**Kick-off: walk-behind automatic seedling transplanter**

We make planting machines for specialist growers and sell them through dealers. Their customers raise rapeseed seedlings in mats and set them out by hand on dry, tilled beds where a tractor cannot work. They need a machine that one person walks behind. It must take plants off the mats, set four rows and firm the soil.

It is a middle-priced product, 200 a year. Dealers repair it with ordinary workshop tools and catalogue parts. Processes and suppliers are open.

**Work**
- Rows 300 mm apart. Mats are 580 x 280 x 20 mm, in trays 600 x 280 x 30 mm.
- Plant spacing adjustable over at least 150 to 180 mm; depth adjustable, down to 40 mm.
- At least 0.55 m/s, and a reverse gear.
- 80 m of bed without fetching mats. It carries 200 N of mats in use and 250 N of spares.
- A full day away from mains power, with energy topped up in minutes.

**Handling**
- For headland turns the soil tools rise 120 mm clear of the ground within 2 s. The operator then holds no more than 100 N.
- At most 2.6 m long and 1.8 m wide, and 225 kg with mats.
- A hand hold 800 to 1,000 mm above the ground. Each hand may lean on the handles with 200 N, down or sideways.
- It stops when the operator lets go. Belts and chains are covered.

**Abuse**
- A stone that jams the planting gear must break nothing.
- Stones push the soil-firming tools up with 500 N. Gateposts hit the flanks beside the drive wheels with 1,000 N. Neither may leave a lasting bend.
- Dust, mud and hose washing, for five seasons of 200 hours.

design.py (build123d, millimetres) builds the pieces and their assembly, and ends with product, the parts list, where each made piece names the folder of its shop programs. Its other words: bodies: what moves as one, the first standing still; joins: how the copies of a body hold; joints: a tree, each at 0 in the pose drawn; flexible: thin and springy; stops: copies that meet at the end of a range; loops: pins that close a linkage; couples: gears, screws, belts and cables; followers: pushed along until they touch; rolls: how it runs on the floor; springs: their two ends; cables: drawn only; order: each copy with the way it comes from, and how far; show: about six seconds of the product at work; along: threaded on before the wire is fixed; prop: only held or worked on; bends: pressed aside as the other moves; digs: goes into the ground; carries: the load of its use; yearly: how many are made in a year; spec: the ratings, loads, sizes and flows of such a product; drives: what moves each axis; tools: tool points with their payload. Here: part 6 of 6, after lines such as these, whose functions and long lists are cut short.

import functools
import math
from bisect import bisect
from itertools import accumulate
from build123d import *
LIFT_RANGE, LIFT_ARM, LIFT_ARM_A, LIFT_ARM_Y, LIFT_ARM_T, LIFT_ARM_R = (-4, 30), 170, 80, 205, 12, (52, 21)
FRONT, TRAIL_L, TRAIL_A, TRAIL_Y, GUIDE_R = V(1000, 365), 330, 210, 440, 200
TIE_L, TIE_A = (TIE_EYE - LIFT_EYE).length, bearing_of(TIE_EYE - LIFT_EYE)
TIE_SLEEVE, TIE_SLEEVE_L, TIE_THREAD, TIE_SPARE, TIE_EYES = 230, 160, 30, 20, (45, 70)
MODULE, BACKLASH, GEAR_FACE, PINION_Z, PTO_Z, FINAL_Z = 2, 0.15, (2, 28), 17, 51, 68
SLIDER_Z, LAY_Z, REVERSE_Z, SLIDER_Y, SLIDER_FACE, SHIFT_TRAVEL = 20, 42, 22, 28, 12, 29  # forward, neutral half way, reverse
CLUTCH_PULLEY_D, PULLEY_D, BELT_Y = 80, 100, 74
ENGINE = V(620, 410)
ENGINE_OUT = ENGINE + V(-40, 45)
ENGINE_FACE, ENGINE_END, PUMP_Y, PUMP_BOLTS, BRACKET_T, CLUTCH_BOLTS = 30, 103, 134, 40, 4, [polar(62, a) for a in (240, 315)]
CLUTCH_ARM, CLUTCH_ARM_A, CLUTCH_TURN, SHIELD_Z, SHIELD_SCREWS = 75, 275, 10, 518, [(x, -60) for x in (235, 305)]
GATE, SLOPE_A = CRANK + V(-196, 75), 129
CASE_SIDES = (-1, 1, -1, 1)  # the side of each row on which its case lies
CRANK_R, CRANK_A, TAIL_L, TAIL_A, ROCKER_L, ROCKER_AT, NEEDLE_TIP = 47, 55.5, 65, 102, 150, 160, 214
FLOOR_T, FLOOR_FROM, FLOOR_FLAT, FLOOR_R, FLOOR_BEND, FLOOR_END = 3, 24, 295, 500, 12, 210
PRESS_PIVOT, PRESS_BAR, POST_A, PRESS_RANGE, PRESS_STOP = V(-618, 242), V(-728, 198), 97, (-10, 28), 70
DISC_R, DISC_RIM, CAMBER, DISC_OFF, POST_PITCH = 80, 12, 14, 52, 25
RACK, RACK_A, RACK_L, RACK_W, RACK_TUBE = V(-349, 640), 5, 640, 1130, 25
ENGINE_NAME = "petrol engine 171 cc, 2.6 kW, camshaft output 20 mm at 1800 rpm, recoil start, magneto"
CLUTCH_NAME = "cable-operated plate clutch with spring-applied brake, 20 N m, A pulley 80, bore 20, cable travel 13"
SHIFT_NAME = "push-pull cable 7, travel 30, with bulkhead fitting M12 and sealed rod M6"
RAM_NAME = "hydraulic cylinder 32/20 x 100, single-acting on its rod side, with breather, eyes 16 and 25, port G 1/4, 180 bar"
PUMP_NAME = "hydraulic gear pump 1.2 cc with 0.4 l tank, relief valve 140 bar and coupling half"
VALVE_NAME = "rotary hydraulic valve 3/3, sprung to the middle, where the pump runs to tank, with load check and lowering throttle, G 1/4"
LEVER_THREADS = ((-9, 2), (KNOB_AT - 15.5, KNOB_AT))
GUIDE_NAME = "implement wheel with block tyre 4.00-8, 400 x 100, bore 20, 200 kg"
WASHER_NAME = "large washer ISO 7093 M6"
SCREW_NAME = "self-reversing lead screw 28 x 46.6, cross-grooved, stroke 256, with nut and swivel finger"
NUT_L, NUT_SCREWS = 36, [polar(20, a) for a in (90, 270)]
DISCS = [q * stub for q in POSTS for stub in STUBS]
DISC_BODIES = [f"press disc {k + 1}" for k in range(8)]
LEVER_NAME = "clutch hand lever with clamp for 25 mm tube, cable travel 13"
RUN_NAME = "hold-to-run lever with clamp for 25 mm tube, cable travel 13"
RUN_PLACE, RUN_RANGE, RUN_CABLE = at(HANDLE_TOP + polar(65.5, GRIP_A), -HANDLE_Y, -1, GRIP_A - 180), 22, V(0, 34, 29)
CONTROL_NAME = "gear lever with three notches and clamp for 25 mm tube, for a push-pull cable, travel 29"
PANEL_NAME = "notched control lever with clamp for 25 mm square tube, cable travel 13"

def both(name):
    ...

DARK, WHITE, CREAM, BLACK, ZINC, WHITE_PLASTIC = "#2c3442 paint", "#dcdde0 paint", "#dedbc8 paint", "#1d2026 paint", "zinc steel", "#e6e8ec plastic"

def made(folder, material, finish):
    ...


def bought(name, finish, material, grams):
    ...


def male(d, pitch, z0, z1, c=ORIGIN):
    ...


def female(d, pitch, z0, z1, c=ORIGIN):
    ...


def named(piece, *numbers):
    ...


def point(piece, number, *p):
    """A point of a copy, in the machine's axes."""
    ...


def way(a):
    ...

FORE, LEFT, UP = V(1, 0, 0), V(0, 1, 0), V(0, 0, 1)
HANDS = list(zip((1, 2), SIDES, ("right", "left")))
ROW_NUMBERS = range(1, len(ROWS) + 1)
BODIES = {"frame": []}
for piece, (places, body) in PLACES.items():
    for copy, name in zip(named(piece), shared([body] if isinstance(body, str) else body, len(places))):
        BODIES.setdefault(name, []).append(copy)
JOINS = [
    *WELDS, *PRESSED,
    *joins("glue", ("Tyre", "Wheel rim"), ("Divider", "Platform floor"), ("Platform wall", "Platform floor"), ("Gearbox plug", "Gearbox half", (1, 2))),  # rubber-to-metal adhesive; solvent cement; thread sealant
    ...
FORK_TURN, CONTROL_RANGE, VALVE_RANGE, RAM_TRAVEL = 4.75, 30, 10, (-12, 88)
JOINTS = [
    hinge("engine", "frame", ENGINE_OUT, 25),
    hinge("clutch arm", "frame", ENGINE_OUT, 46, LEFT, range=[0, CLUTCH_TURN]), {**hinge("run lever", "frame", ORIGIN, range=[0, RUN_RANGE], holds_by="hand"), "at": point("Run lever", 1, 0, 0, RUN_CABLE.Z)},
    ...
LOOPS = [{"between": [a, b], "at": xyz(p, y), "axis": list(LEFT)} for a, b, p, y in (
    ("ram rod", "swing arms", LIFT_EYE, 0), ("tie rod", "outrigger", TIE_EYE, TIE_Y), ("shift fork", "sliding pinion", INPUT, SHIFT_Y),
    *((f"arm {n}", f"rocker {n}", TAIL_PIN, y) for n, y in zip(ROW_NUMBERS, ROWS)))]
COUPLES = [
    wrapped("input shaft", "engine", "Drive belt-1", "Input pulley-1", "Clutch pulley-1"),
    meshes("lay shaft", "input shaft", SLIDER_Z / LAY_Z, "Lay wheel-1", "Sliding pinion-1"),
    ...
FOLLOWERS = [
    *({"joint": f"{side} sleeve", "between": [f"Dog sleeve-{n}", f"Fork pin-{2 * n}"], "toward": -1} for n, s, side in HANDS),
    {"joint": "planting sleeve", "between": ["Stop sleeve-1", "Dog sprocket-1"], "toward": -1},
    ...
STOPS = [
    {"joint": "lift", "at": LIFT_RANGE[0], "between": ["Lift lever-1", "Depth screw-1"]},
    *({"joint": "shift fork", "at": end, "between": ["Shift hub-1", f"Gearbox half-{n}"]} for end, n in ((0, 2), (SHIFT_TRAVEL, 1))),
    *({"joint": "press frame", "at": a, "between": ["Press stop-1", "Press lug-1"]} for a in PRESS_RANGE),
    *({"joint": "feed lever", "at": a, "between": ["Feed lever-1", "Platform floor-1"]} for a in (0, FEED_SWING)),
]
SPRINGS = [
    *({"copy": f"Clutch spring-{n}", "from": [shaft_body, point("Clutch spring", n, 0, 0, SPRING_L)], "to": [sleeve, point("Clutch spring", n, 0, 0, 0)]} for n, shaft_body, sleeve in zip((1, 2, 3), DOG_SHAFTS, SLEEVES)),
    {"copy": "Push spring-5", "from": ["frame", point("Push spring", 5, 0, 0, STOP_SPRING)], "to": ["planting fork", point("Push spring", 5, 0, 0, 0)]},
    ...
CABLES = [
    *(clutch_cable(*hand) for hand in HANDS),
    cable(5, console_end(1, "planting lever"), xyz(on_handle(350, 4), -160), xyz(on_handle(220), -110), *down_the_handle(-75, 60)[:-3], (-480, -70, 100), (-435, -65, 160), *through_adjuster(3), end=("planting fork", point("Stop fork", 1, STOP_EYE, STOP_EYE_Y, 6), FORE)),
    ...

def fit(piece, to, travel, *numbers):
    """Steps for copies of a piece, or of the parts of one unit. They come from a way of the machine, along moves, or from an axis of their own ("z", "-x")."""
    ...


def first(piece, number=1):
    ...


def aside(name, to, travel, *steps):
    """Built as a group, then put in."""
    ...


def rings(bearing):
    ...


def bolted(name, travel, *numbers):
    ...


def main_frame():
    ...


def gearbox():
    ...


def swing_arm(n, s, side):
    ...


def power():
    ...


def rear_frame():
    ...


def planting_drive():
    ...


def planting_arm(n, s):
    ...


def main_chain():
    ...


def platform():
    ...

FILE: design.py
def press_gang():
    def post(n):
        pair = (2 * n - 1, 2 * n)
        discs = [aside(f"press disc {k}", DISCS[k - 1].z_axis.direction, 50, first("Press disc", k), fit(rings("Disc bearing"), "z", 20, k), fit("Disc circlip", "z", 10, k)) for k in pair]
        return aside(f"press post {n}", -way(POST_A), 150, first("Press post", n), fit("Stub axle", "z", 20, *pair), fit("Scraper arm", -LEFT, 30, n), fit("Scraper", "-z", 20, n), fit("Scraper screw", "z", 15, *pair), fit("Scraper nut", "z", 12, *pair), *discs, fit("Disc nut", "z", 35, *pair))

    return aside("press gang", -FORE, 200, first("Press bar"), *(fit("Post lug", s * LEFT, 360, k) for k, s in ((2, -1), (1, -1), (3, 1), (4, 1))), fit("Press arm", "-z", 30), fit("Spring eye", "y", 20, 3, 4), *map(post, ROW_NUMBERS), fit("Post nut bar", "z", 140), fit("Post bolt", "z", 25)) + fit("Press pivot", "z", 40) + fit("Press stop", "z", 27) + fit("Press spring", LEFT, 16)


def outrigger():
    def half(n, s, side):
        pair, out = (2 * n - 1, 2 * n), s * LEFT
        wheel = aside(f"{side} guide wheel", way(TRAIL_A), 100, first("Axle slide", n), fit("Guide axle", -out, 40, n), fit(("Guide tyre", "Guide rim", "Guide bearings"), -out, 120, n), fit("Guide washer", -out, 20, n), fit("Guide pin", "x", 30, n))
        return aside(f"{side} outrigger", out, 160, first("Outrigger bar", n), fit("Tie lever", -out, 130) if s < 0 else [], fit("Trailing arm", "z", 20, n), fit("Outrigger plug", "z", 15, n), wheel, bolted("Slide", 55, *pair)) + bolted("Outrigger", 55, n)

    return fit("Rock shaft", LEFT, 470) + sum((half(*hand) for hand in HANDS), []) + aside(
        "tie rod", -LEFT, 30, first("Tie sleeve"), *(aside(f"{end.lower()} tie rod", way(TIE_A) * s, 40, first(f"{end} tie rod"), fit(f"{end} tie eye", "-x", 20), fit("Tie nut", "-z", 45, n)) for end, (n, s, side) in zip(("Rear", "Front"), HANDS)),
    ) + fit("Tie screw", "z", 30) + fit("Beam pin", "x", 45, 1)


def rack():
    up = way(RACK_A + 90)
    shanks = [aside(f"opener {n}", -up, 250, first("Opener shank", n), fit("Right blade", "y", 20, n), fit("Left blade", "-y", 20, n), bolted("Blade", 50, 2 * n - 1, 2 * n)) for n in ROW_NUMBERS]
    frame = aside("rack", up, 450, first("Rack side"), fit("Rack rail", LEFT, 20), fit("Opener bar", LEFT, 20), fit("Rack side", LEFT, 20, 2), fit("Rack leg", -up, 20), fit("Opener post", -up, 20))
    return sum([frame, fit("Leg bolt", "z", 45), fit("Leg nut", [12 * LEFT, 110 * UP, 120 * FORE], 0, 1, 2), fit("Leg nut", "z", 18, 3, 4), *shanks, bolted("Shank", 46)], [])


def covers():
    return sum([
        fit("Hood", UP, 150), aside("rear cover", UP, 180, first("Rear cover"), fit("Lever panel", "-z", 10), fit("Panel screw", "z", 15), fit("Panel nut", "z", 10)),
        aside("console", [45 * way(SLOPE_A + FLOOR_BEND), 100 * way(105)], 0, first("Console"), fit("Stop switch", "z", 30)), fit("Cover washer", "z", 25), fit("Cover screw", "z", 25), fit("Valve lever", "z", 100), fit("Red knob", "z", 50)], [])


def controls():
    return sum([
        fit("Loop handle", "z", 60), bolted("Loop", 45), fit(("Run bracket", "Run lever"), "-x", 210), fit(("Lever bracket", "Hand lever"), "-x", 160), fit("Grip", "z", 130),
        fit(("Control base", "Control lever"), "y", 45), fit(("Console lever base", "Console lever"), "y", 45), bolted("Control", 50)], [])


ORDER = sum([
    main_frame(), gearbox(), *(swing_arm(*hand) for hand in HANDS), power(),
    aside("rear frame", -FORE, 200, rear_frame(), planting_drive(), *(planting_arm(n, s) for n, s in zip(ROW_NUMBERS, CASE_SIDES))), fit("Backbone bolt", "z", 105), fit("Backbone nut", "z", 25), main_chain(),
    fit("Bumper tube", "-z", 720), bolted("Bumper", 60), fit("Bumper plug", "z", 15), outrigger(), controls(), platform(), press_gang(), covers(), rack(),
    fit("Nursery tray", "z", 40, 1, 2, 3, 4), fit("Nursery tray", "z", 40, 5, 6, 7, 8), fit(("Spare mat", "Spare seedlings"), "z", 40), fit(("Mat", "Seedlings"), [4 * way(SLOPE_A - 90), 350 * way(SLOPE_A), 100 * way(SLOPE_A - 90)], 0)], [])

PICK = 360 * PULLEY_D / CLUTCH_PULLEY_D * LAY_Z / SLIDER_Z * PTO_Z / PINION_Z  # degrees of the engine's shaft for one turn of the planting cranks

product = {
    "name": "Walk-behind seedling transplanter",
    "yearly": 200,
    "pieces": {
        "Side plate": made("side_plate", "mild steel S235", DARK),
        "Cable adjuster": {**bought("Bowden cable adjuster M8 x 22 for a 5 mm sheath", "zinc steel", "steel", 9), "threads": [male(8, 1.25, 10, -12)]},
        "Adjuster nut": {"bought": "ISO4035 M8"},
        "Cross member": made("cross_member", "mild steel S235", DARK),
        "Backbone": made("backbone", "mild steel S235", DARK),
        "Backbone sleeve": made("backbone_sleeve", "mild steel S235", ZINC),
        "Engine bed": made("engine_bed", "mild steel S235", DARK),
        "Valve deck": made("valve_deck", "mild steel S235", DARK),
        "Nose plate": made("nose_plate", "mild steel S235", DARK),
        "Pivot housing": made("pivot_housing", "structural steel S355", DARK),
        "Housing flange": made("housing_flange", "mild steel S235", DARK),
        "Flange bolt": {"bought": "ISO4017 M8x25"},
        "Flange nut": {"bought": "ISO7040 M8"},
        "Pivot bush": bought("sintered bronze bush 60 x 66 x 25", "bronze", "sintered bronze", 100),
        "Front housing": made("front_housing", "structural steel S355", DARK),
        "Front bush": bought("sintered bronze bush 35 x 41 x 30", "bronze", "sintered bronze", 72),
        "Ram lug": made("ram_lug", "mild steel S235", DARK),
        "Fork lug": made("fork_lug", "mild steel S235", DARK),
        "Chain roof": made("chain_roof", "mild steel S235", DARK),
        "Cover post": made("cover_post", "mild steel S235", DARK),
        "Nose post": made("nose_post", "mild steel S235", DARK),
        "Bumper cross tube": made("bumper_cross_tube", "mild steel S235", WHITE),
        "Depth lug": made("depth_lug", "mild steel S235", WHITE),
        "Depth screw": {"bought": "ISO4017 M8x80"},
        "Depth nut": {"bought": "ISO4035 M8"},
        "Bumper socket": made("bumper_socket", "mild steel S235", WHITE),
        "Bumper tube": made("bumper_tube", "mild steel S235", WHITE),
        "Bumper plug": bought("ribbed plug for square tube 45, soft", "#dcdde0 plastic", "TPE", 12),
        "Bumper bolt": {"bought": "ISO4017 M8x55"},
        "Bumper nut": {"bought": "ISO7040 M8"},
        "Bumper gusset": made("bumper_gusset", "mild steel S235", WHITE),
        "Case strut": made("case_strut", "mild steel S235", WHITE),
        "Engine block": {**bought(ENGINE_NAME, "dark grey paint", "cast aluminium", 10400), "threads": [
            *(female(8, 1.25, -ENGINE_FACE, 18 - ENGINE_FACE, ENGINE_OUT - ENGINE + q) for q in CLUTCH_BOLTS),
            *({**female(6, 1, 0, 0), "from": [x - ENGINE.X, SHIELD_Z - ENGINE.Y, -y], "to": [x - ENGINE.X, SHIELD_Z - ENGINE.Y - 10, -y]} for x, y in SHIELD_SCREWS)]},
        "Engine cowl": bought(ENGINE_NAME, "black plastic", "pressed steel", 2200),
        "Engine tank": bought(ENGINE_NAME, "black plastic", "HDPE", 800),
        "Engine shaft": {**bought(ENGINE_NAME, "steel", "forged steel", 250), "threads": [female(8, 1.25, ENGINE_END, ENGINE_END - 25)]},
        "Engine key": bought("parallel key DIN 6885 5 x 5 x 56", "steel", "steel C45", 11),
        "Clutch pulley": bought(CLUTCH_NAME, "zinc steel", "steel", 1150),
        "Clutch plate": bought(CLUTCH_NAME, "zinc steel", "steel", 380),
        "Clutch arm": bought(CLUTCH_NAME, "zinc steel", "steel", 220),
        "Pump bracket": made("pump_bracket", "mild steel S235", DARK),
        "Bracket bolt": {"bought": "ISO4017 M8x25"},
        "Pump coupling": bought("half of a jaw coupling 44 with rubber inserts, bore 20, keyway 5", "aluminium", "aluminium 6061-T6", 70),
        "Heat shield": made("heat_shield", "stainless steel 304", "stainless steel"),
        "Clutch washer": bought("shaft end washer 8.4 x 30 x 5, hardened", "zinc steel", "steel", 25),
        "Clutch bolt": {"bought": "ISO4017 M8x25"},
        "Engine washer": bought("large washer ISO 7093 M8", "zinc steel", "steel", 6),
        "Engine bolt": {"bought": "ISO4017 M8x35"},
        "Engine nut": {"bought": "ISO7040 M8"},
        "Input pulley": made("input_pulley", "aluminium 6061-T6", "aluminium"),
        "Drive belt": {**bought("link V-belt A, 13 x 8, inside length 1205", "black rubber", "rubber", 130), "flexible": True},
        "Belt guard": made("belt_guard", "mild steel S235", DARK),
        "Guard screw": {"bought": "ISO4762 M6x8"},
        "Gearbox half": made("gearbox_half", "aluminium A356", "aluminium"),
        "Gearbox dowel": {"bought": "ISO2338 6x24"},
        "Gearbox bolt": {"bought": "ISO4017 M8x50"},
        "Gearbox nut": {"bought": "ISO7040 M8"},
        "Gearbox stay": {"bought": "ROD M8x292"},
        "Stay spacer": made("stay_spacer", "mild steel S235", ZINC),
        "Stay nut": {"bought": "ISO7040 M8"},
        "Gearbox bearing outer": {"bought": "BEARING 6004"},
        "Gearbox bearing inner": {"bought": "BEARING 6004"},
        "Gearbox cap": bought("sealing cap for a 32 bore, NBR", "black rubber", "rubber NBR", 5),
        "Pinion": made("pinion", "case-hardening steel 16MnCr5", "steel"),
        "Lay wheel": made("lay_wheel", "case-hardening steel 16MnCr5", "steel"),
        "Take-off wheel": made("take_off_wheel", "case-hardening steel 16MnCr5", "steel"),
        "Final wheel": made("final_wheel", "case-hardening steel 16MnCr5", "steel"),
        "Gear pin": bought("slotted spring pin ISO 8752 6 x 28", "steel", "spring steel", 4),
        "Wheel pin": bought("slotted spring pin ISO 8752 6 x 36", "steel", "spring steel", 5),
        "Final key": bought("parallel key DIN 6885 8 x 7 x 36", "steel", "steel C45", 15),
        "Reverse wheel": made("reverse_wheel", "case-hardening steel 16MnCr5", "steel"),
        "Reverse shaft": made("reverse_shaft", "steel C45", "steel"),
        "Reverse bush": bought("sintered bronze bush 16 x 20 x 12", "bronze", "sintered bronze", 9),
        "Sliding pinion": made("sliding_pinion", "case-hardening steel 16MnCr5", "steel"),
        "Slider key": bought("parallel key DIN 6885 6 x 6 x 50", "steel", "steel C45", 14),
        "Shift rail": made("shift_rail", "steel C45", "steel"),
        "Shift hub": made("shift_hub", "structural steel S355", "steel"),
        "Shift fork": made("shift_fork", "structural steel S355", "steel"),
        "Shift fitting": {**bought(SHIFT_NAME, "zinc steel", "steel", 60), "threads": [male(12, 1.75, 0, -14)]},
        "Shift rod": {**bought(SHIFT_NAME, "stainless steel", "stainless steel 304", 20), "threads": [male(6, 1, 10, 0)]},
        "Gearbox plug": {"bought": "ISO4026 M12x12"},
        "Input shaft": made("input_shaft", "steel C45", "steel"),
        "Lay shaft": made("lay_shaft", "steel C45", "steel"),
        "Take-off shaft": made("take_off_shaft", "steel C45", "steel"),
        "Output shaft": made("output_shaft", "alloy steel 42CrMo4", "steel"),
        "Torque limiter": bought("friction torque limiter 45, set to 30 N m, bore 20, with change sprocket 06B-1, 20 teeth", "zinc steel", "steel", 420),
        "Dog hub": made("dog_hub", "alloy steel 42CrMo4", "steel"),
        "Dog sprocket": made("dog_sprocket", "alloy steel 42CrMo4", "steel"),
        "Dog sleeve": made("dog_sleeve", "alloy steel 42CrMo4", "steel"),
        "Stop sleeve": made("stop_sleeve", "alloy steel 42CrMo4", "steel"),
        "Stop pin": bought("hardened dowel pin ISO 8734 8 x 24", "steel", "bearing steel", 9),
        "Stop fork": made("stop_fork", "steel C45", "blackened steel"),
        "Stop screw": {**bought("shoulder screw 8 x 25, M6, ISO 7379", "blackened steel", "alloy steel", 17), "threads": [male(6, 1, 0, -11)]},
        "Stop nut": {"bought": "ISO4035 M6"},
        "Stop lug": made("stop_lug", "mild steel S235", WHITE),
        "Sleeve key": bought("parallel key DIN 6885 6 x 6 x 22", "steel", "steel C45", 6),
        "Clutch spring": made("clutch_spring", "spring steel", "steel"),
        "Spring seat": made("spring_seat", "structural steel S355", ZINC),
        "Hub pin": bought("slotted spring pin ISO 8752 6 x 36", "steel", "spring steel", 5),
        "Clutch fork": made("clutch_fork", "mild steel S235", ZINC),
        "Fork pin": bought("hardened dowel pin ISO 8734 8 x 36", "steel", "bearing steel", 14),
        "Pin pad": bought("oiled felt pad 28 x 22 x 3.5, with a 7.7 hole", "#8a8578 felt", "felt", 1),
        "Fork screw": {**bought("shoulder screw 8 x 10, M6, ISO 7379", "blackened steel", "alloy steel", 11), "threads": [male(6, 1, 0, -11)]},
        "Pivot tube": made("pivot_tube", "structural steel S355", WHITE),
        "Pivot ring": {**bought("snap ring SW 60 x 1.5, groove 58 x 1.6", "blackened steel", "spring steel", 5), "flexible": True},
        "Swing head": made("swing_head", "structural steel S355", WHITE),
        "Head cap": bought("sealing cap for a 90 bore, NBR", "black rubber", "rubber NBR", 32),
        "Shaft plug": bought("sealing cap for a 48 bore, NBR", "black rubber", "rubber NBR", 12),
        "Swing tube": made("swing_tube", "structural steel S355", WHITE),
        "Hub drum": made("hub_drum", "structural steel S355", WHITE),
        "Hub cover": made("hub_cover", "aluminium 6061-T6", WHITE),
        "Hub screw": {"bought": "ISO4762 M6x16"},
        "Axle bearing outer": {"bought": "BEARING 6205"},
        "Axle bearing inner": {"bought": "BEARING 6205"},
        "Lift lever": made("lift_lever", "structural steel S355", WHITE),
        "Lift beam": made("lift_beam", "alloy steel 42CrMo4", ZINC),
        "Beam pin": bought("slotted spring pin ISO 8752 6 x 40", "steel", "spring steel", 5),
        "Half shaft": made("half_shaft", "alloy steel 42CrMo4", "steel"),
        "Half shaft bearing outer": {"bought": "BEARING 6004"},
        "Half shaft bearing inner": {"bought": "BEARING 6004"},
        "Driving mitre gear": bought("straight bevel gear, module 3, 20 teeth, 1:1, face 14, bore 20, case-hardened", "steel", "case-hardening steel 16MnCr5", 340),
        "Mitre pin": bought("slotted spring pin ISO 8752 6 x 36", "steel", "spring steel", 5),
        "Driven mitre gear": bought("straight bevel gear, module 3, 20 teeth, 1:1, face 14, hexagon bore 17, case-hardened", "steel", "case-hardening steel 16MnCr5", 290),
        "Arm shaft": made("arm_shaft", "alloy steel 42CrMo4", "steel"),
        "Arm bearing outer": bought("sealed ball bearing 204, 47 x 14, hexagon bore 17", "steel", "bearing steel", 85),
        "Arm bearing inner": bought("sealed ball bearing 204, 47 x 14, hexagon bore 17", "steel", "bearing steel", 40),
        "Bevel pinion": bought("straight bevel pinion, module 3, 15 teeth, 1:3, hexagon bore 17, case-hardened", "steel", "case-hardening steel 16MnCr5", 200),
        "Crown wheel": bought("straight bevel wheel, module 3, 45 teeth, 1:3, bore 30, case-hardened", "steel", "case-hardening steel 16MnCr5", 1150),
        "Axle": made("axle", "alloy steel 42CrMo4", "steel"),
        "Axle pin": bought("slotted spring pin ISO 8752 8 x 45", "steel", "spring steel", 11),
        "Wheel hub": made("wheel_hub", "structural steel S355", BLACK),
        "Spoke": made("spoke", "mild steel S235", BLACK),
        "Spoke plate": made("spoke_plate", "mild steel S235", BLACK),
        "Wheel rim": made("wheel_rim", "mild steel S235", BLACK),
        "Tyre": made("tyre", "rubber NR", "black rubber"),
        "Ram barrel": bought(RAM_NAME, "black paint", "steel", 1350),
        "Ram rod": bought(RAM_NAME, "chrome", "steel", 720),
        "Ram bolt": {**bought("shoulder screw 16 x 40, M12, ISO 7379", "blackened steel", "alloy steel", 110), "threads": [male(12, 1.75, 0, -18)]},
        "Ram washer": {"bought": "ISO7089 M12"},
        "Ram nut": {"bought": "ISO7040 M12"},
        "Pump": bought(PUMP_NAME, "dark grey paint", "cast aluminium", 1500),
        "Pump shaft": bought(PUMP_NAME, "steel", "steel", 140),
        "Pump bolt": {"bought": "ISO4017 M8x25"},
        "Pump nut": {"bought": "ISO7040 M8"},
        "Lift valve": bought(VALVE_NAME, "dark grey paint", "cast iron", 900),
        "Valve spindle": {**bought(VALVE_NAME, "steel", "steel", 150), "threads": [{**female(8, 1.25, 0, 0), "from": [2, 0, 0], "to": [-10, 0, 0]}]},
        "Valve screw": {"bought": "ISO4762 M6x25"},
        "Valve nut": {"bought": "ISO7040 M6"},
        "Valve lever": {**made("valve_lever", "alloy steel 42CrMo4", ZINC), "threads": [male(8, 1.25, *span) for span in LEVER_THREADS]},
        "Red knob": {**bought("lever knob 36 x 85, M8", "#d01f26 plastic", "PP", 45), "threads": [female(8, 1.25, -15, 3)]},
        "Rock shaft": made("rock_shaft", "structural steel S355", DARK),
        "Outrigger bar": made("outrigger_bar", "mild steel S235", DARK),
        "Outrigger plug": bought("ribbed plug for square tube 40, soft", "black plastic", "TPE", 10),
        "Outrigger bolt": {"bought": "ISO4017 M8x50"},
        "Outrigger nut": {"bought": "ISO7040 M8"},
        "Trailing arm": made("trailing_arm", "mild steel S235", DARK),
        "Axle slide": made("axle_slide", "mild steel S235", DARK),
        "Slide bolt": {"bought": "ISO4017 M8x50"},
        "Slide nut": {"bought": "ISO7040 M8"},
        "Guide axle": made("guide_axle", "structural steel S355", DARK),
        "Guide washer": bought("shim ring DIN 988 20 x 28 x 2", "steel", "steel", 5),
        "Guide pin": bought("slotted spring pin ISO 8752 6 x 32", "steel", "spring steel", 4),
        "Guide tyre": bought(GUIDE_NAME, "black rubber", "rubber", 2030),
        "Guide rim": bought(GUIDE_NAME, "#d9d3b0 paint", "mild steel S235", 1965),
        "Guide bearings": bought(GUIDE_NAME, "blackened steel", "bearing steel", 242),
        "Tie lever": made("tie_lever", "mild steel S235", DARK),
        "Tie screw": {**bought("shoulder screw 10 x 10, M8, ISO 7379", "blackened steel", "alloy steel", 20), "threads": [male(8, 1.25, 0, -13)]},
        "Rear tie eye": made("rear_tie_eye", "mild steel S235", DARK),
        "Front tie eye": made("front_tie_eye", "mild steel S235", DARK),
        "Rear tie rod": {**made("rear_tie_rod", "structural steel S355", DARK), "threads": [male(16, 2, 0, -TIE_THREAD - TIE_SPARE)]},
        "Front tie rod": {**made("front_tie_rod", "structural steel S355", DARK), "threads": [male(16, 2, 0, -TIE_THREAD - TIE_SPARE)]},
        "Tie sleeve": {**made("tie_sleeve", "mild steel S235", ZINC), "threads": [female(16, 2, 0, 42), female(16, 2, TIE_SLEEVE_L, TIE_SLEEVE_L - 42)]},
        "Tie nut": {"bought": "ISO4035 M16"},
        "Centre case plate": made("centre_case_plate", "mild steel S235", WHITE),
        "Side case plate": made("side_case_plate", "mild steel S235", WHITE),
        "Backbone bolt": {"bought": "ISO4017 M10x100"},
        "Backbone nut": {"bought": "ISO7040 M10"},
        "Rear beam": made("rear_beam", "mild steel S235", WHITE),
        "Gate rail": made("gate_rail", "mild steel S235", WHITE),
        "Rocker post": made("rocker_post", "mild steel S235", WHITE),
        "Screw bracket": made("screw_bracket", "mild steel S235", WHITE),
        "Keeper washer": bought(WASHER_NAME, "zinc steel", "steel", 3),
        "Keeper bolt": {"bought": "ISO4017 M6x12"},
        "Handle tube": made("handle_tube", "structural steel S355", WHITE),
        "Handle web": made("handle_web", "mild steel S235", WHITE),
        "Grip": bought("rubber handlebar grip 25 x 125", "black rubber", "rubber", 60),
        "Loop socket": made("loop_socket", "mild steel S235", WHITE),
        "Loop handle": made("loop_handle", "mild steel S235", CREAM),
        "Loop bolt": {"bought": "ISO4017 M6x40"},
        "Loop nut": {"bought": "ISO7040 M6"},
        "Guide bracket": made("guide_bracket", "mild steel S235", WHITE),
        "Guide block": made("guide_block", "acetal (POM)", "white plastic"),
        "Block washer": bought(WASHER_NAME, "zinc steel", "steel", 3),
        "Guide bolt": {"bought": "ISO4017 M6x25"},
        "Rail guard": made("rail_guard", "mild steel S235", WHITE),
        "Marker tube": made("marker_tube", "mild steel S235", WHITE),
        "Marker plug": bought("ribbed plug for tube 32 x 2, soft", "black plastic", "TPE", 5),
        "Marker eye": made("marker_eye", "mild steel S235", WHITE),
        "Marker quadrant": made("marker_quadrant", "mild steel S235", WHITE),
        "Marker lever": {**bought("gear lever 8 x 70, M6, with cylindrical knob", "black plastic", "steel and plastic", 45), "threads": [male(6, 1, 62, 72)]},
        "Console bar": made("console_bar", "mild steel S235", WHITE),
        "Console bracket": made("console_bracket", "mild steel S235", WHITE),
        "Console nut": {"bought": "CLINCH M6"},
        "Press lug": made("press_lug", "mild steel S235", WHITE),
        "Case half": made("case_half", "aluminium A356", WHITE),
        "Case dowel": {"bought": "ISO2338 6x24"},
        "Case bolt": {"bought": "ISO4017 M8x90"},
        "Case nut": {"bought": "ISO7040 M8"},
        "Crank bearing outer": {"bought": "BEARING 6004"},
        "Crank bearing inner": {"bought": "BEARING 6004"},
        "Cross bearing outer": {"bought": "BEARING 6004"},
        "Cross bearing inner": {"bought": "BEARING 6004"},
        "Case cap": bought("sealing cap for a 32 bore, NBR", "black rubber", "rubber NBR", 5),
        "Sprocket": bought("sprocket 06B-1, 16 teeth, bore 20, drilled for a pin", "steel", "steel C45", 150),
        "Screw sprocket": bought("sprocket 06B-1, 32 teeth, bore 20, drilled for a pin", "steel", "steel C45", 380),
        "Sprocket pin": bought("slotted spring pin ISO 8752 6 x 32", "steel", "spring steel", 4),
        "Main chain": bought("roller chain 06B-1, simplex, 132 pitches", "grey steel", "steel", 515),
        "Chain rider": {**bought("chain rider for 06B-1, polyethylene 20 on a steel post, M8", "black plastic", "PE and steel", 75), "threads": [female(8, 1.25, 0, 20)]},
        "Rider bolt": {"bought": "ISO4017 M8x20"},
        "Rider washer": {"bought": "ISO7089 M8"},
        "Chain case side": made("chain_case_side", "mild steel S235", DARK),
        "Chain case band": made("chain_case_band", "mild steel S235", DARK),
        "Front case post": made("front_case_post", "mild steel S235", DARK),
        "Rear case post": made("rear_case_post", "mild steel S235", DARK),
        "Chain case bolt": {"bought": "ISO4017 M6x16"},
        "Feed guard": made("feed_guard", "mild steel S235", WHITE),
        "Feed guard band": made("feed_guard_band", "mild steel S235", WHITE),
        "Guard lug": made("guard_lug", "mild steel S235", WHITE),
        "Case chain": bought("roller chain 06B-1, simplex, 70 pitches, with connecting link", "grey steel", "steel", 273),
        "Feed chain": bought("roller chain 06B-1, simplex, 42 pitches", "grey steel", "steel", 164),
        "Cross shaft": made("cross_shaft", "steel C45", "steel"),
        "Centre crank shaft": made("centre_crank_shaft", "steel C45", "steel"),
        "Side crank shaft": made("side_crank_shaft", "steel C45", "steel"),
        "Crank web": made("crank_web", "structural steel S355", ZINC),
        "Web pin": bought("slotted spring pin ISO 8752 6 x 36", "steel", "spring steel", 5),
        "Crank pin": made("crank_pin", "alloy steel 42CrMo4", "steel"),
        "Cheek pin": bought("slotted spring pin ISO 8752 4 x 24", "steel", "spring steel", 1),
        "Cam key": bought("parallel key DIN 6885 4 x 4 x 8", "steel", "steel C45", 1),
        "Cam washer": bought("bronze thrust washer 12.2 x 20 x 2.7", "bronze", "sintered bronze", 4),
        "Snail cam": made("snail_cam", "alloy steel 42CrMo4", "steel"),
        "Planting arm": made("planting_arm", "aluminium 6061-T6", "aluminium"),
        "Arm cover": made("arm_cover", "aluminium 6061-T6", "aluminium"),
        "Arm screw": {"bought": "ISO4762 M5x20"},
        "Arm bush": bought("sintered bronze bush 12 x 16 x 8", "bronze", "sintered bronze", 5),
        "Cover bush": bought("sintered bronze bush 12 x 16 x 8", "bronze", "sintered bronze", 5),
        "Rod bush": bought("sintered bronze bush 8 x 12 x 16", "bronze", "sintered bronze", 7),
        "Rod buffer": bought("polyurethane buffer sleeve 8.5 x 12 x 12, 90 Shore A", "#b5651d rubber", "polyurethane rubber", 1),
        "Rod seal": bought("double-lip sealing ring with wiper SD 8 x 12 x 3", "black rubber", "rubber NBR", 0.3),
        "Arm seal": bought("sealing ring G 12 x 16 x 3", "black rubber", "rubber NBR", 0.5),
        "Arm cap": bought("sealing cap 16 x 3, NBR", "black rubber", "rubber NBR", 1),
        "Needle": made("needle", "stainless spring steel 301", "stainless steel"),
        "Needle screw": {"bought": "ISO4762 M5x10"},
        "Push fork": made("push_fork", "alloy steel 42CrMo4", "steel"),
        "Push rod": made("push_rod", "stainless steel 420", "stainless steel"),
        "Pusher": made("pusher", "stainless steel 304", "stainless steel"),
        "Push spring": made("push_spring", "spring steel", "steel"),
        "Rocker": made("rocker", "mild steel S235", ZINC),
        "Rocker bush": bought("sintered bronze bush 10 x 14 x 10", "bronze", "sintered bronze", 5),
        "Tail pin": bought("hardened dowel pin ISO 8734 12 x 45", "steel", "bearing steel", 40),
        "Rocker screw": {**bought("shoulder screw 10 x 10, M8, ISO 7379", "blackened steel", "alloy steel", 20), "threads": [male(8, 1.25, 0, -13)]},
        "Traverse screw": bought(SCREW_NAME, "steel", "hardened steel", 1500),
        "Traverse nut": {**bought(SCREW_NAME, "bronze", "bronze", 480), "threads": [female(5, 0.8, NUT_L, NUT_L - 14, q) for q in NUT_SCREWS]},
        "Nut screw": {"bought": "ISO4762 M5x25"},
        "Screw bearing outer": {"bought": "BEARING 6004"},
        "Screw bearing inner": {"bought": "BEARING 6004"},
        "Cam tube": made("cam_tube", "structural steel S355", ZINC),
        "Cam pin": bought("slotted spring pin ISO 8752 6 x 28", "steel", "spring steel", 4),
        "Hook cam": made("hook_cam", "structural steel S355", ZINC),
        "Platform floor": made("platform_floor", "ASA", WHITE_PLASTIC),
        "Divider": made("divider", "ASA", WHITE_PLASTIC),
        "Platform wall": made("platform_wall", "ASA", WHITE_PLASTIC),
        "Wall screw": {"bought": "ISO4762 M5x65"},
        "Top extension": made("top_extension", "ASA", "#c8203c plastic"),
        "Outer bearer": made("outer_bearer", "acetal (POM)", "dark grey plastic"),
        "Centre bearer": made("centre_bearer", "acetal (POM)", "dark grey plastic"),
        "Guide rod": made("guide_rod", "stainless steel 304", "stainless steel"),
        "Rod screw": {"bought": "ISO4026 M6x12"},
        "End plate": made("end_plate", "mild steel S235", "#b9a66b zinc"),
        "End screw": {"bought": "ISO4762 M5x16"},
        "Hold-down rod": made("hold_down_rod", "mild steel S235", ZINC),
        "Hold-down finger": made("hold_down_finger", "mild steel S235", ZINC),
        "Clamp knob": {**bought("knurled knob 22 with stud M6 x 16", "black plastic", "PA6 and steel", 14), "threads": [male(6, 1, 0, -16)]},
        "Roller shaft": made("roller_shaft", "stainless steel 304", "stainless steel"),
        "Feed roller": made("feed_roller", "aluminium 6063-T6", "aluminium"),
        "Roller pin": bought("slotted spring pin ISO 8752 4 x 40", "steel", "spring steel", 2),
        "Shaft pin": bought("slotted spring pin ISO 8752 4 x 20", "steel", "spring steel", 1),
        "Feed belt": {**bought("endless studded rubber belt 172 x 2, inside length 500", "black rubber", "rubber", 230), "flexible": True},
        "Ratchet wheel": made("ratchet_wheel", "steel C45", "blackened steel"),
        "Ratchet pin": bought("slotted spring pin ISO 8752 4 x 24", "steel", "spring steel", 1),
        "Feed lever": made("feed_lever", "structural steel S355", ZINC),
        "Pawl": made("pawl", "steel C45", "blackened steel"),
        "Pawl spring": bought("torsion spring, wire 0.8, inside 9, 6 coils, wound up 60 degrees", "stainless steel", "stainless spring steel", 1),
        "Pawl screw": {**bought("shoulder screw 8 x 16, M6, ISO 7379", "blackened steel", "alloy steel", 13), "threads": [male(6, 1, 0, -11)]},
        "Return spring": bought("torsion spring, wire 1.6, inside 14, 6 coils, legs 35, wound up 45 degrees", "steel", "spring steel", 6),
        "Press bar": made("press_bar", "mild steel S235", CREAM),
        "Press arm": made("press_arm", "mild steel S235", CREAM),
        "Press pivot": {**bought("shoulder screw 12 x 25, M10, ISO 7379", "zinc steel", "alloy steel", 45), "threads": [male(10, 1.5, 0, -16)]},
        "Press stop": {**bought("shoulder screw 8 x 16, M6, ISO 7379", "blackened steel", "alloy steel", 13), "threads": [male(6, 1, 0, -11)]},
        "Spring eye": made("spring_eye", "mild steel S235", CREAM),
        "Press spring": bought("tension spring, wire 2.8, outside 26, 15 coils, free length 86, 3.3 N/mm", "zinc steel", "spring steel", 60),
        "Post lug": made("post_lug", "mild steel S235", CREAM),
        "Press post": made("press_post", "mild steel S235", CREAM),
        "Post nut bar": made("post_nut_bar", "mild steel S235", ZINC),
        "Post bolt": {"bought": "ISO4017 M8x20"},
        "Stub axle": {**made("stub_axle", "structural steel S355", CREAM), "threads": [male(10, 1.5, DISC_OFF + 34, DISC_OFF + 4.6)]},
        "Press disc": made("press_disc", "acetal (POM)", "#ddd3b8 plastic"),
        "Disc bearing outer": {"bought": "BEARING 6201"},
        "Disc bearing inner": {"bought": "BEARING 6201"},
        "Disc circlip": {**bought("bore circlip DIN 472 32 x 1.2, groove 33.7 x 1.3", "blackened steel", "spring steel", 2.3), "flexible": True},
        "Disc nut": {"bought": "ISO7040 M10"},
        "Scraper arm": made("scraper_arm", "mild steel S235", CREAM),
        "Scraper": made("scraper", "stainless steel 304", "grey steel"),
        "Scraper screw": {"bought": "ISO4762 M5x12"},

        "Scraper nut": {"bought": "ISO7040 M5"},
        "Rack rail": made("rack_rail", "mild steel S235", CREAM),
        "Rack side": made("rack_side", "mild steel S235", CREAM),
        "Opener bar": made("opener_bar", "structural steel S355", CREAM),
        "Rack leg": made("rack_leg", "mild steel S235", CREAM),
        "Leg bolt": {"bought": "ISO4762 M8x16"},
        "Leg nut": {"bought": "ISO7040 M8"},
        "Opener post": made("opener_post", "structural steel S355", DARK),
        "Opener shank": made("opener_shank", "mild steel S235", ZINC),
        "Shank bolt": {"bought": "ISO4017 M8x45"},
        "Shank nut": {"bought": "ISO7040 M8"},
        "Right blade": made("right_blade", "structural steel S355", DARK),
        "Left blade": made("left_blade", "structural steel S355", DARK),
        "Blade bolt": {"bought": "ISO4017 M8x45"},
        "Blade nut": {"bought": "ISO7040 M8"},
        "Nursery tray": {**bought("nursery tray 600 x 280 x 30", "#2b2d30 plastic", "PP", 450), "prop": True},
        "Spare mat": {**bought("seedling mat in its tray", "#5a4632 plastic", "peat", 1800), "prop": True},
        "Spare seedlings": {**bought("seedling mat in its tray", "#6fae3e plastic", "plant", 300), "prop": True},
        "Mat": {**bought("seedling mat 280 x 20, partly used", "#5a4632 plastic", "peat", 1800), "prop": True},
        "Seedlings": {**bought("seedling mat 280 x 20, partly used", "#6fae3e plastic", "plant", 300), "prop": True},
        "Hood": made("hood", "ASA", WHITE_PLASTIC),
        "Rear cover": made("rear_cover", "ASA", WHITE_PLASTIC),
        "Lever panel": made("lever_panel", "mild steel S235", "#3a444c paint"),
        "Panel screw": {"bought": "ISO4762 M5x12"},
        "Panel nut": {"bought": "ISO7040 M5"},
        "Console": made("console", "ASA", WHITE_PLASTIC),
        "Cover washer": bought(WASHER_NAME, "zinc steel", "steel", 3),
        "Cover screw": {"bought": "ISO4762 M6x16"},
        "Stop switch": bought("snap-in engine stop switch 16 mm, latching, earths the magneto", "#d9b520 plastic", "PA6", 15),
        "Lever bracket": bought(LEVER_NAME, "black plastic", "cast aluminium", 110),
        "Hand lever": bought(LEVER_NAME, "black plastic", "cast aluminium", 80),
        "Run bracket": bought(RUN_NAME, "black plastic", "cast aluminium", 50),
        "Run lever": bought(RUN_NAME, "black plastic", "cast aluminium", 60),
        "Control base": bought(CONTROL_NAME, "black plastic", "cast aluminium", 120),
        "Control bolt": {"bought": "ISO4017 M6x45"},
        "Control nut": {"bought": "ISO7040 M6"},
        "Control lever": bought(CONTROL_NAME, "black plastic", "steel and plastic", 110),
        "Console lever base": bought(PANEL_NAME, "black plastic", "cast aluminium", 70),
        "Console lever": bought(PANEL_NAME, "#dcdde0 plastic", "steel and plastic", 50),
    },
    "bodies": BODIES,
    "joins": JOINS,
    "joints": JOINTS,
    "loops": LOOPS,
    "couples": COUPLES,
    "followers": FOLLOWERS,
    "stops": STOPS,
    "springs": SPRINGS,
    "bends": [list(q) for q in zip(named("Rod buffer"), named("Push fork"))],
    "drives": [
        {"joint": "engine", "by": ["Engine block-1", "Engine shaft-1"], "rated": 13.8, "peak": 15, "speed": 10800},  # 2.6 kW at 1800 rpm: 0.64 m/s forward, 0.49 in reverse
        {"joint": "lift", "by": ["Ram barrel-1", "Ram rod-1"], "rated": 1060, "peak": 1060, "speed": 24, "brake": True},  # 140 bar on 490 mm2 at an arm of 155, held by the valve's load check
    ],
    "tools": [{"on": f"Needle-{n}", "at": point("Needle", n, NEEDLE_TIP, -8.5, 0), "payload_kg": 0.05} for n in ROW_NUMBERS],
    "rolls": {"along": list(FORE), "wheels": [list(q) for q in zip([*both("wheel"), *both("guide wheel"), *DISC_BODIES], named("Tyre") + named("Guide tyre") + named("Press disc"))], "driven_by": "right wheel"},
    "digs": [copy for piece in ("Needle", "Pusher", "Push rod", "Right blade", "Left blade", "Press disc") for copy in named(piece)],
    "cables": CABLES,
    "order": ORDER,
    "show": [
        {"move": {"run lever": RUN_RANGE}, "seconds": 0.3},
        {"move": {"engine": 5.57 * PICK}, "seconds": 4.5, "steady": True},
        {"move": {"run lever": 0, "lift lever": VALVE_RANGE}, "seconds": 0.5},
        {"move": {"lift": LIFT_RANGE[1], "press frame": PRESS_RANGE[0]}, "seconds": 1.2},
        {"move": {"lift": 0, "press frame": 0, "lift lever": -VALVE_RANGE}, "seconds": 1},
        {"move": {"lift lever": 0}, "seconds": 0.4},
    ],
    "carries": [{"on": named("Rack rail"), "newtons": 250}, {"on": ["Platform floor-1"], "newtons": 200}],
    "spec": {"grams": 225000},
}
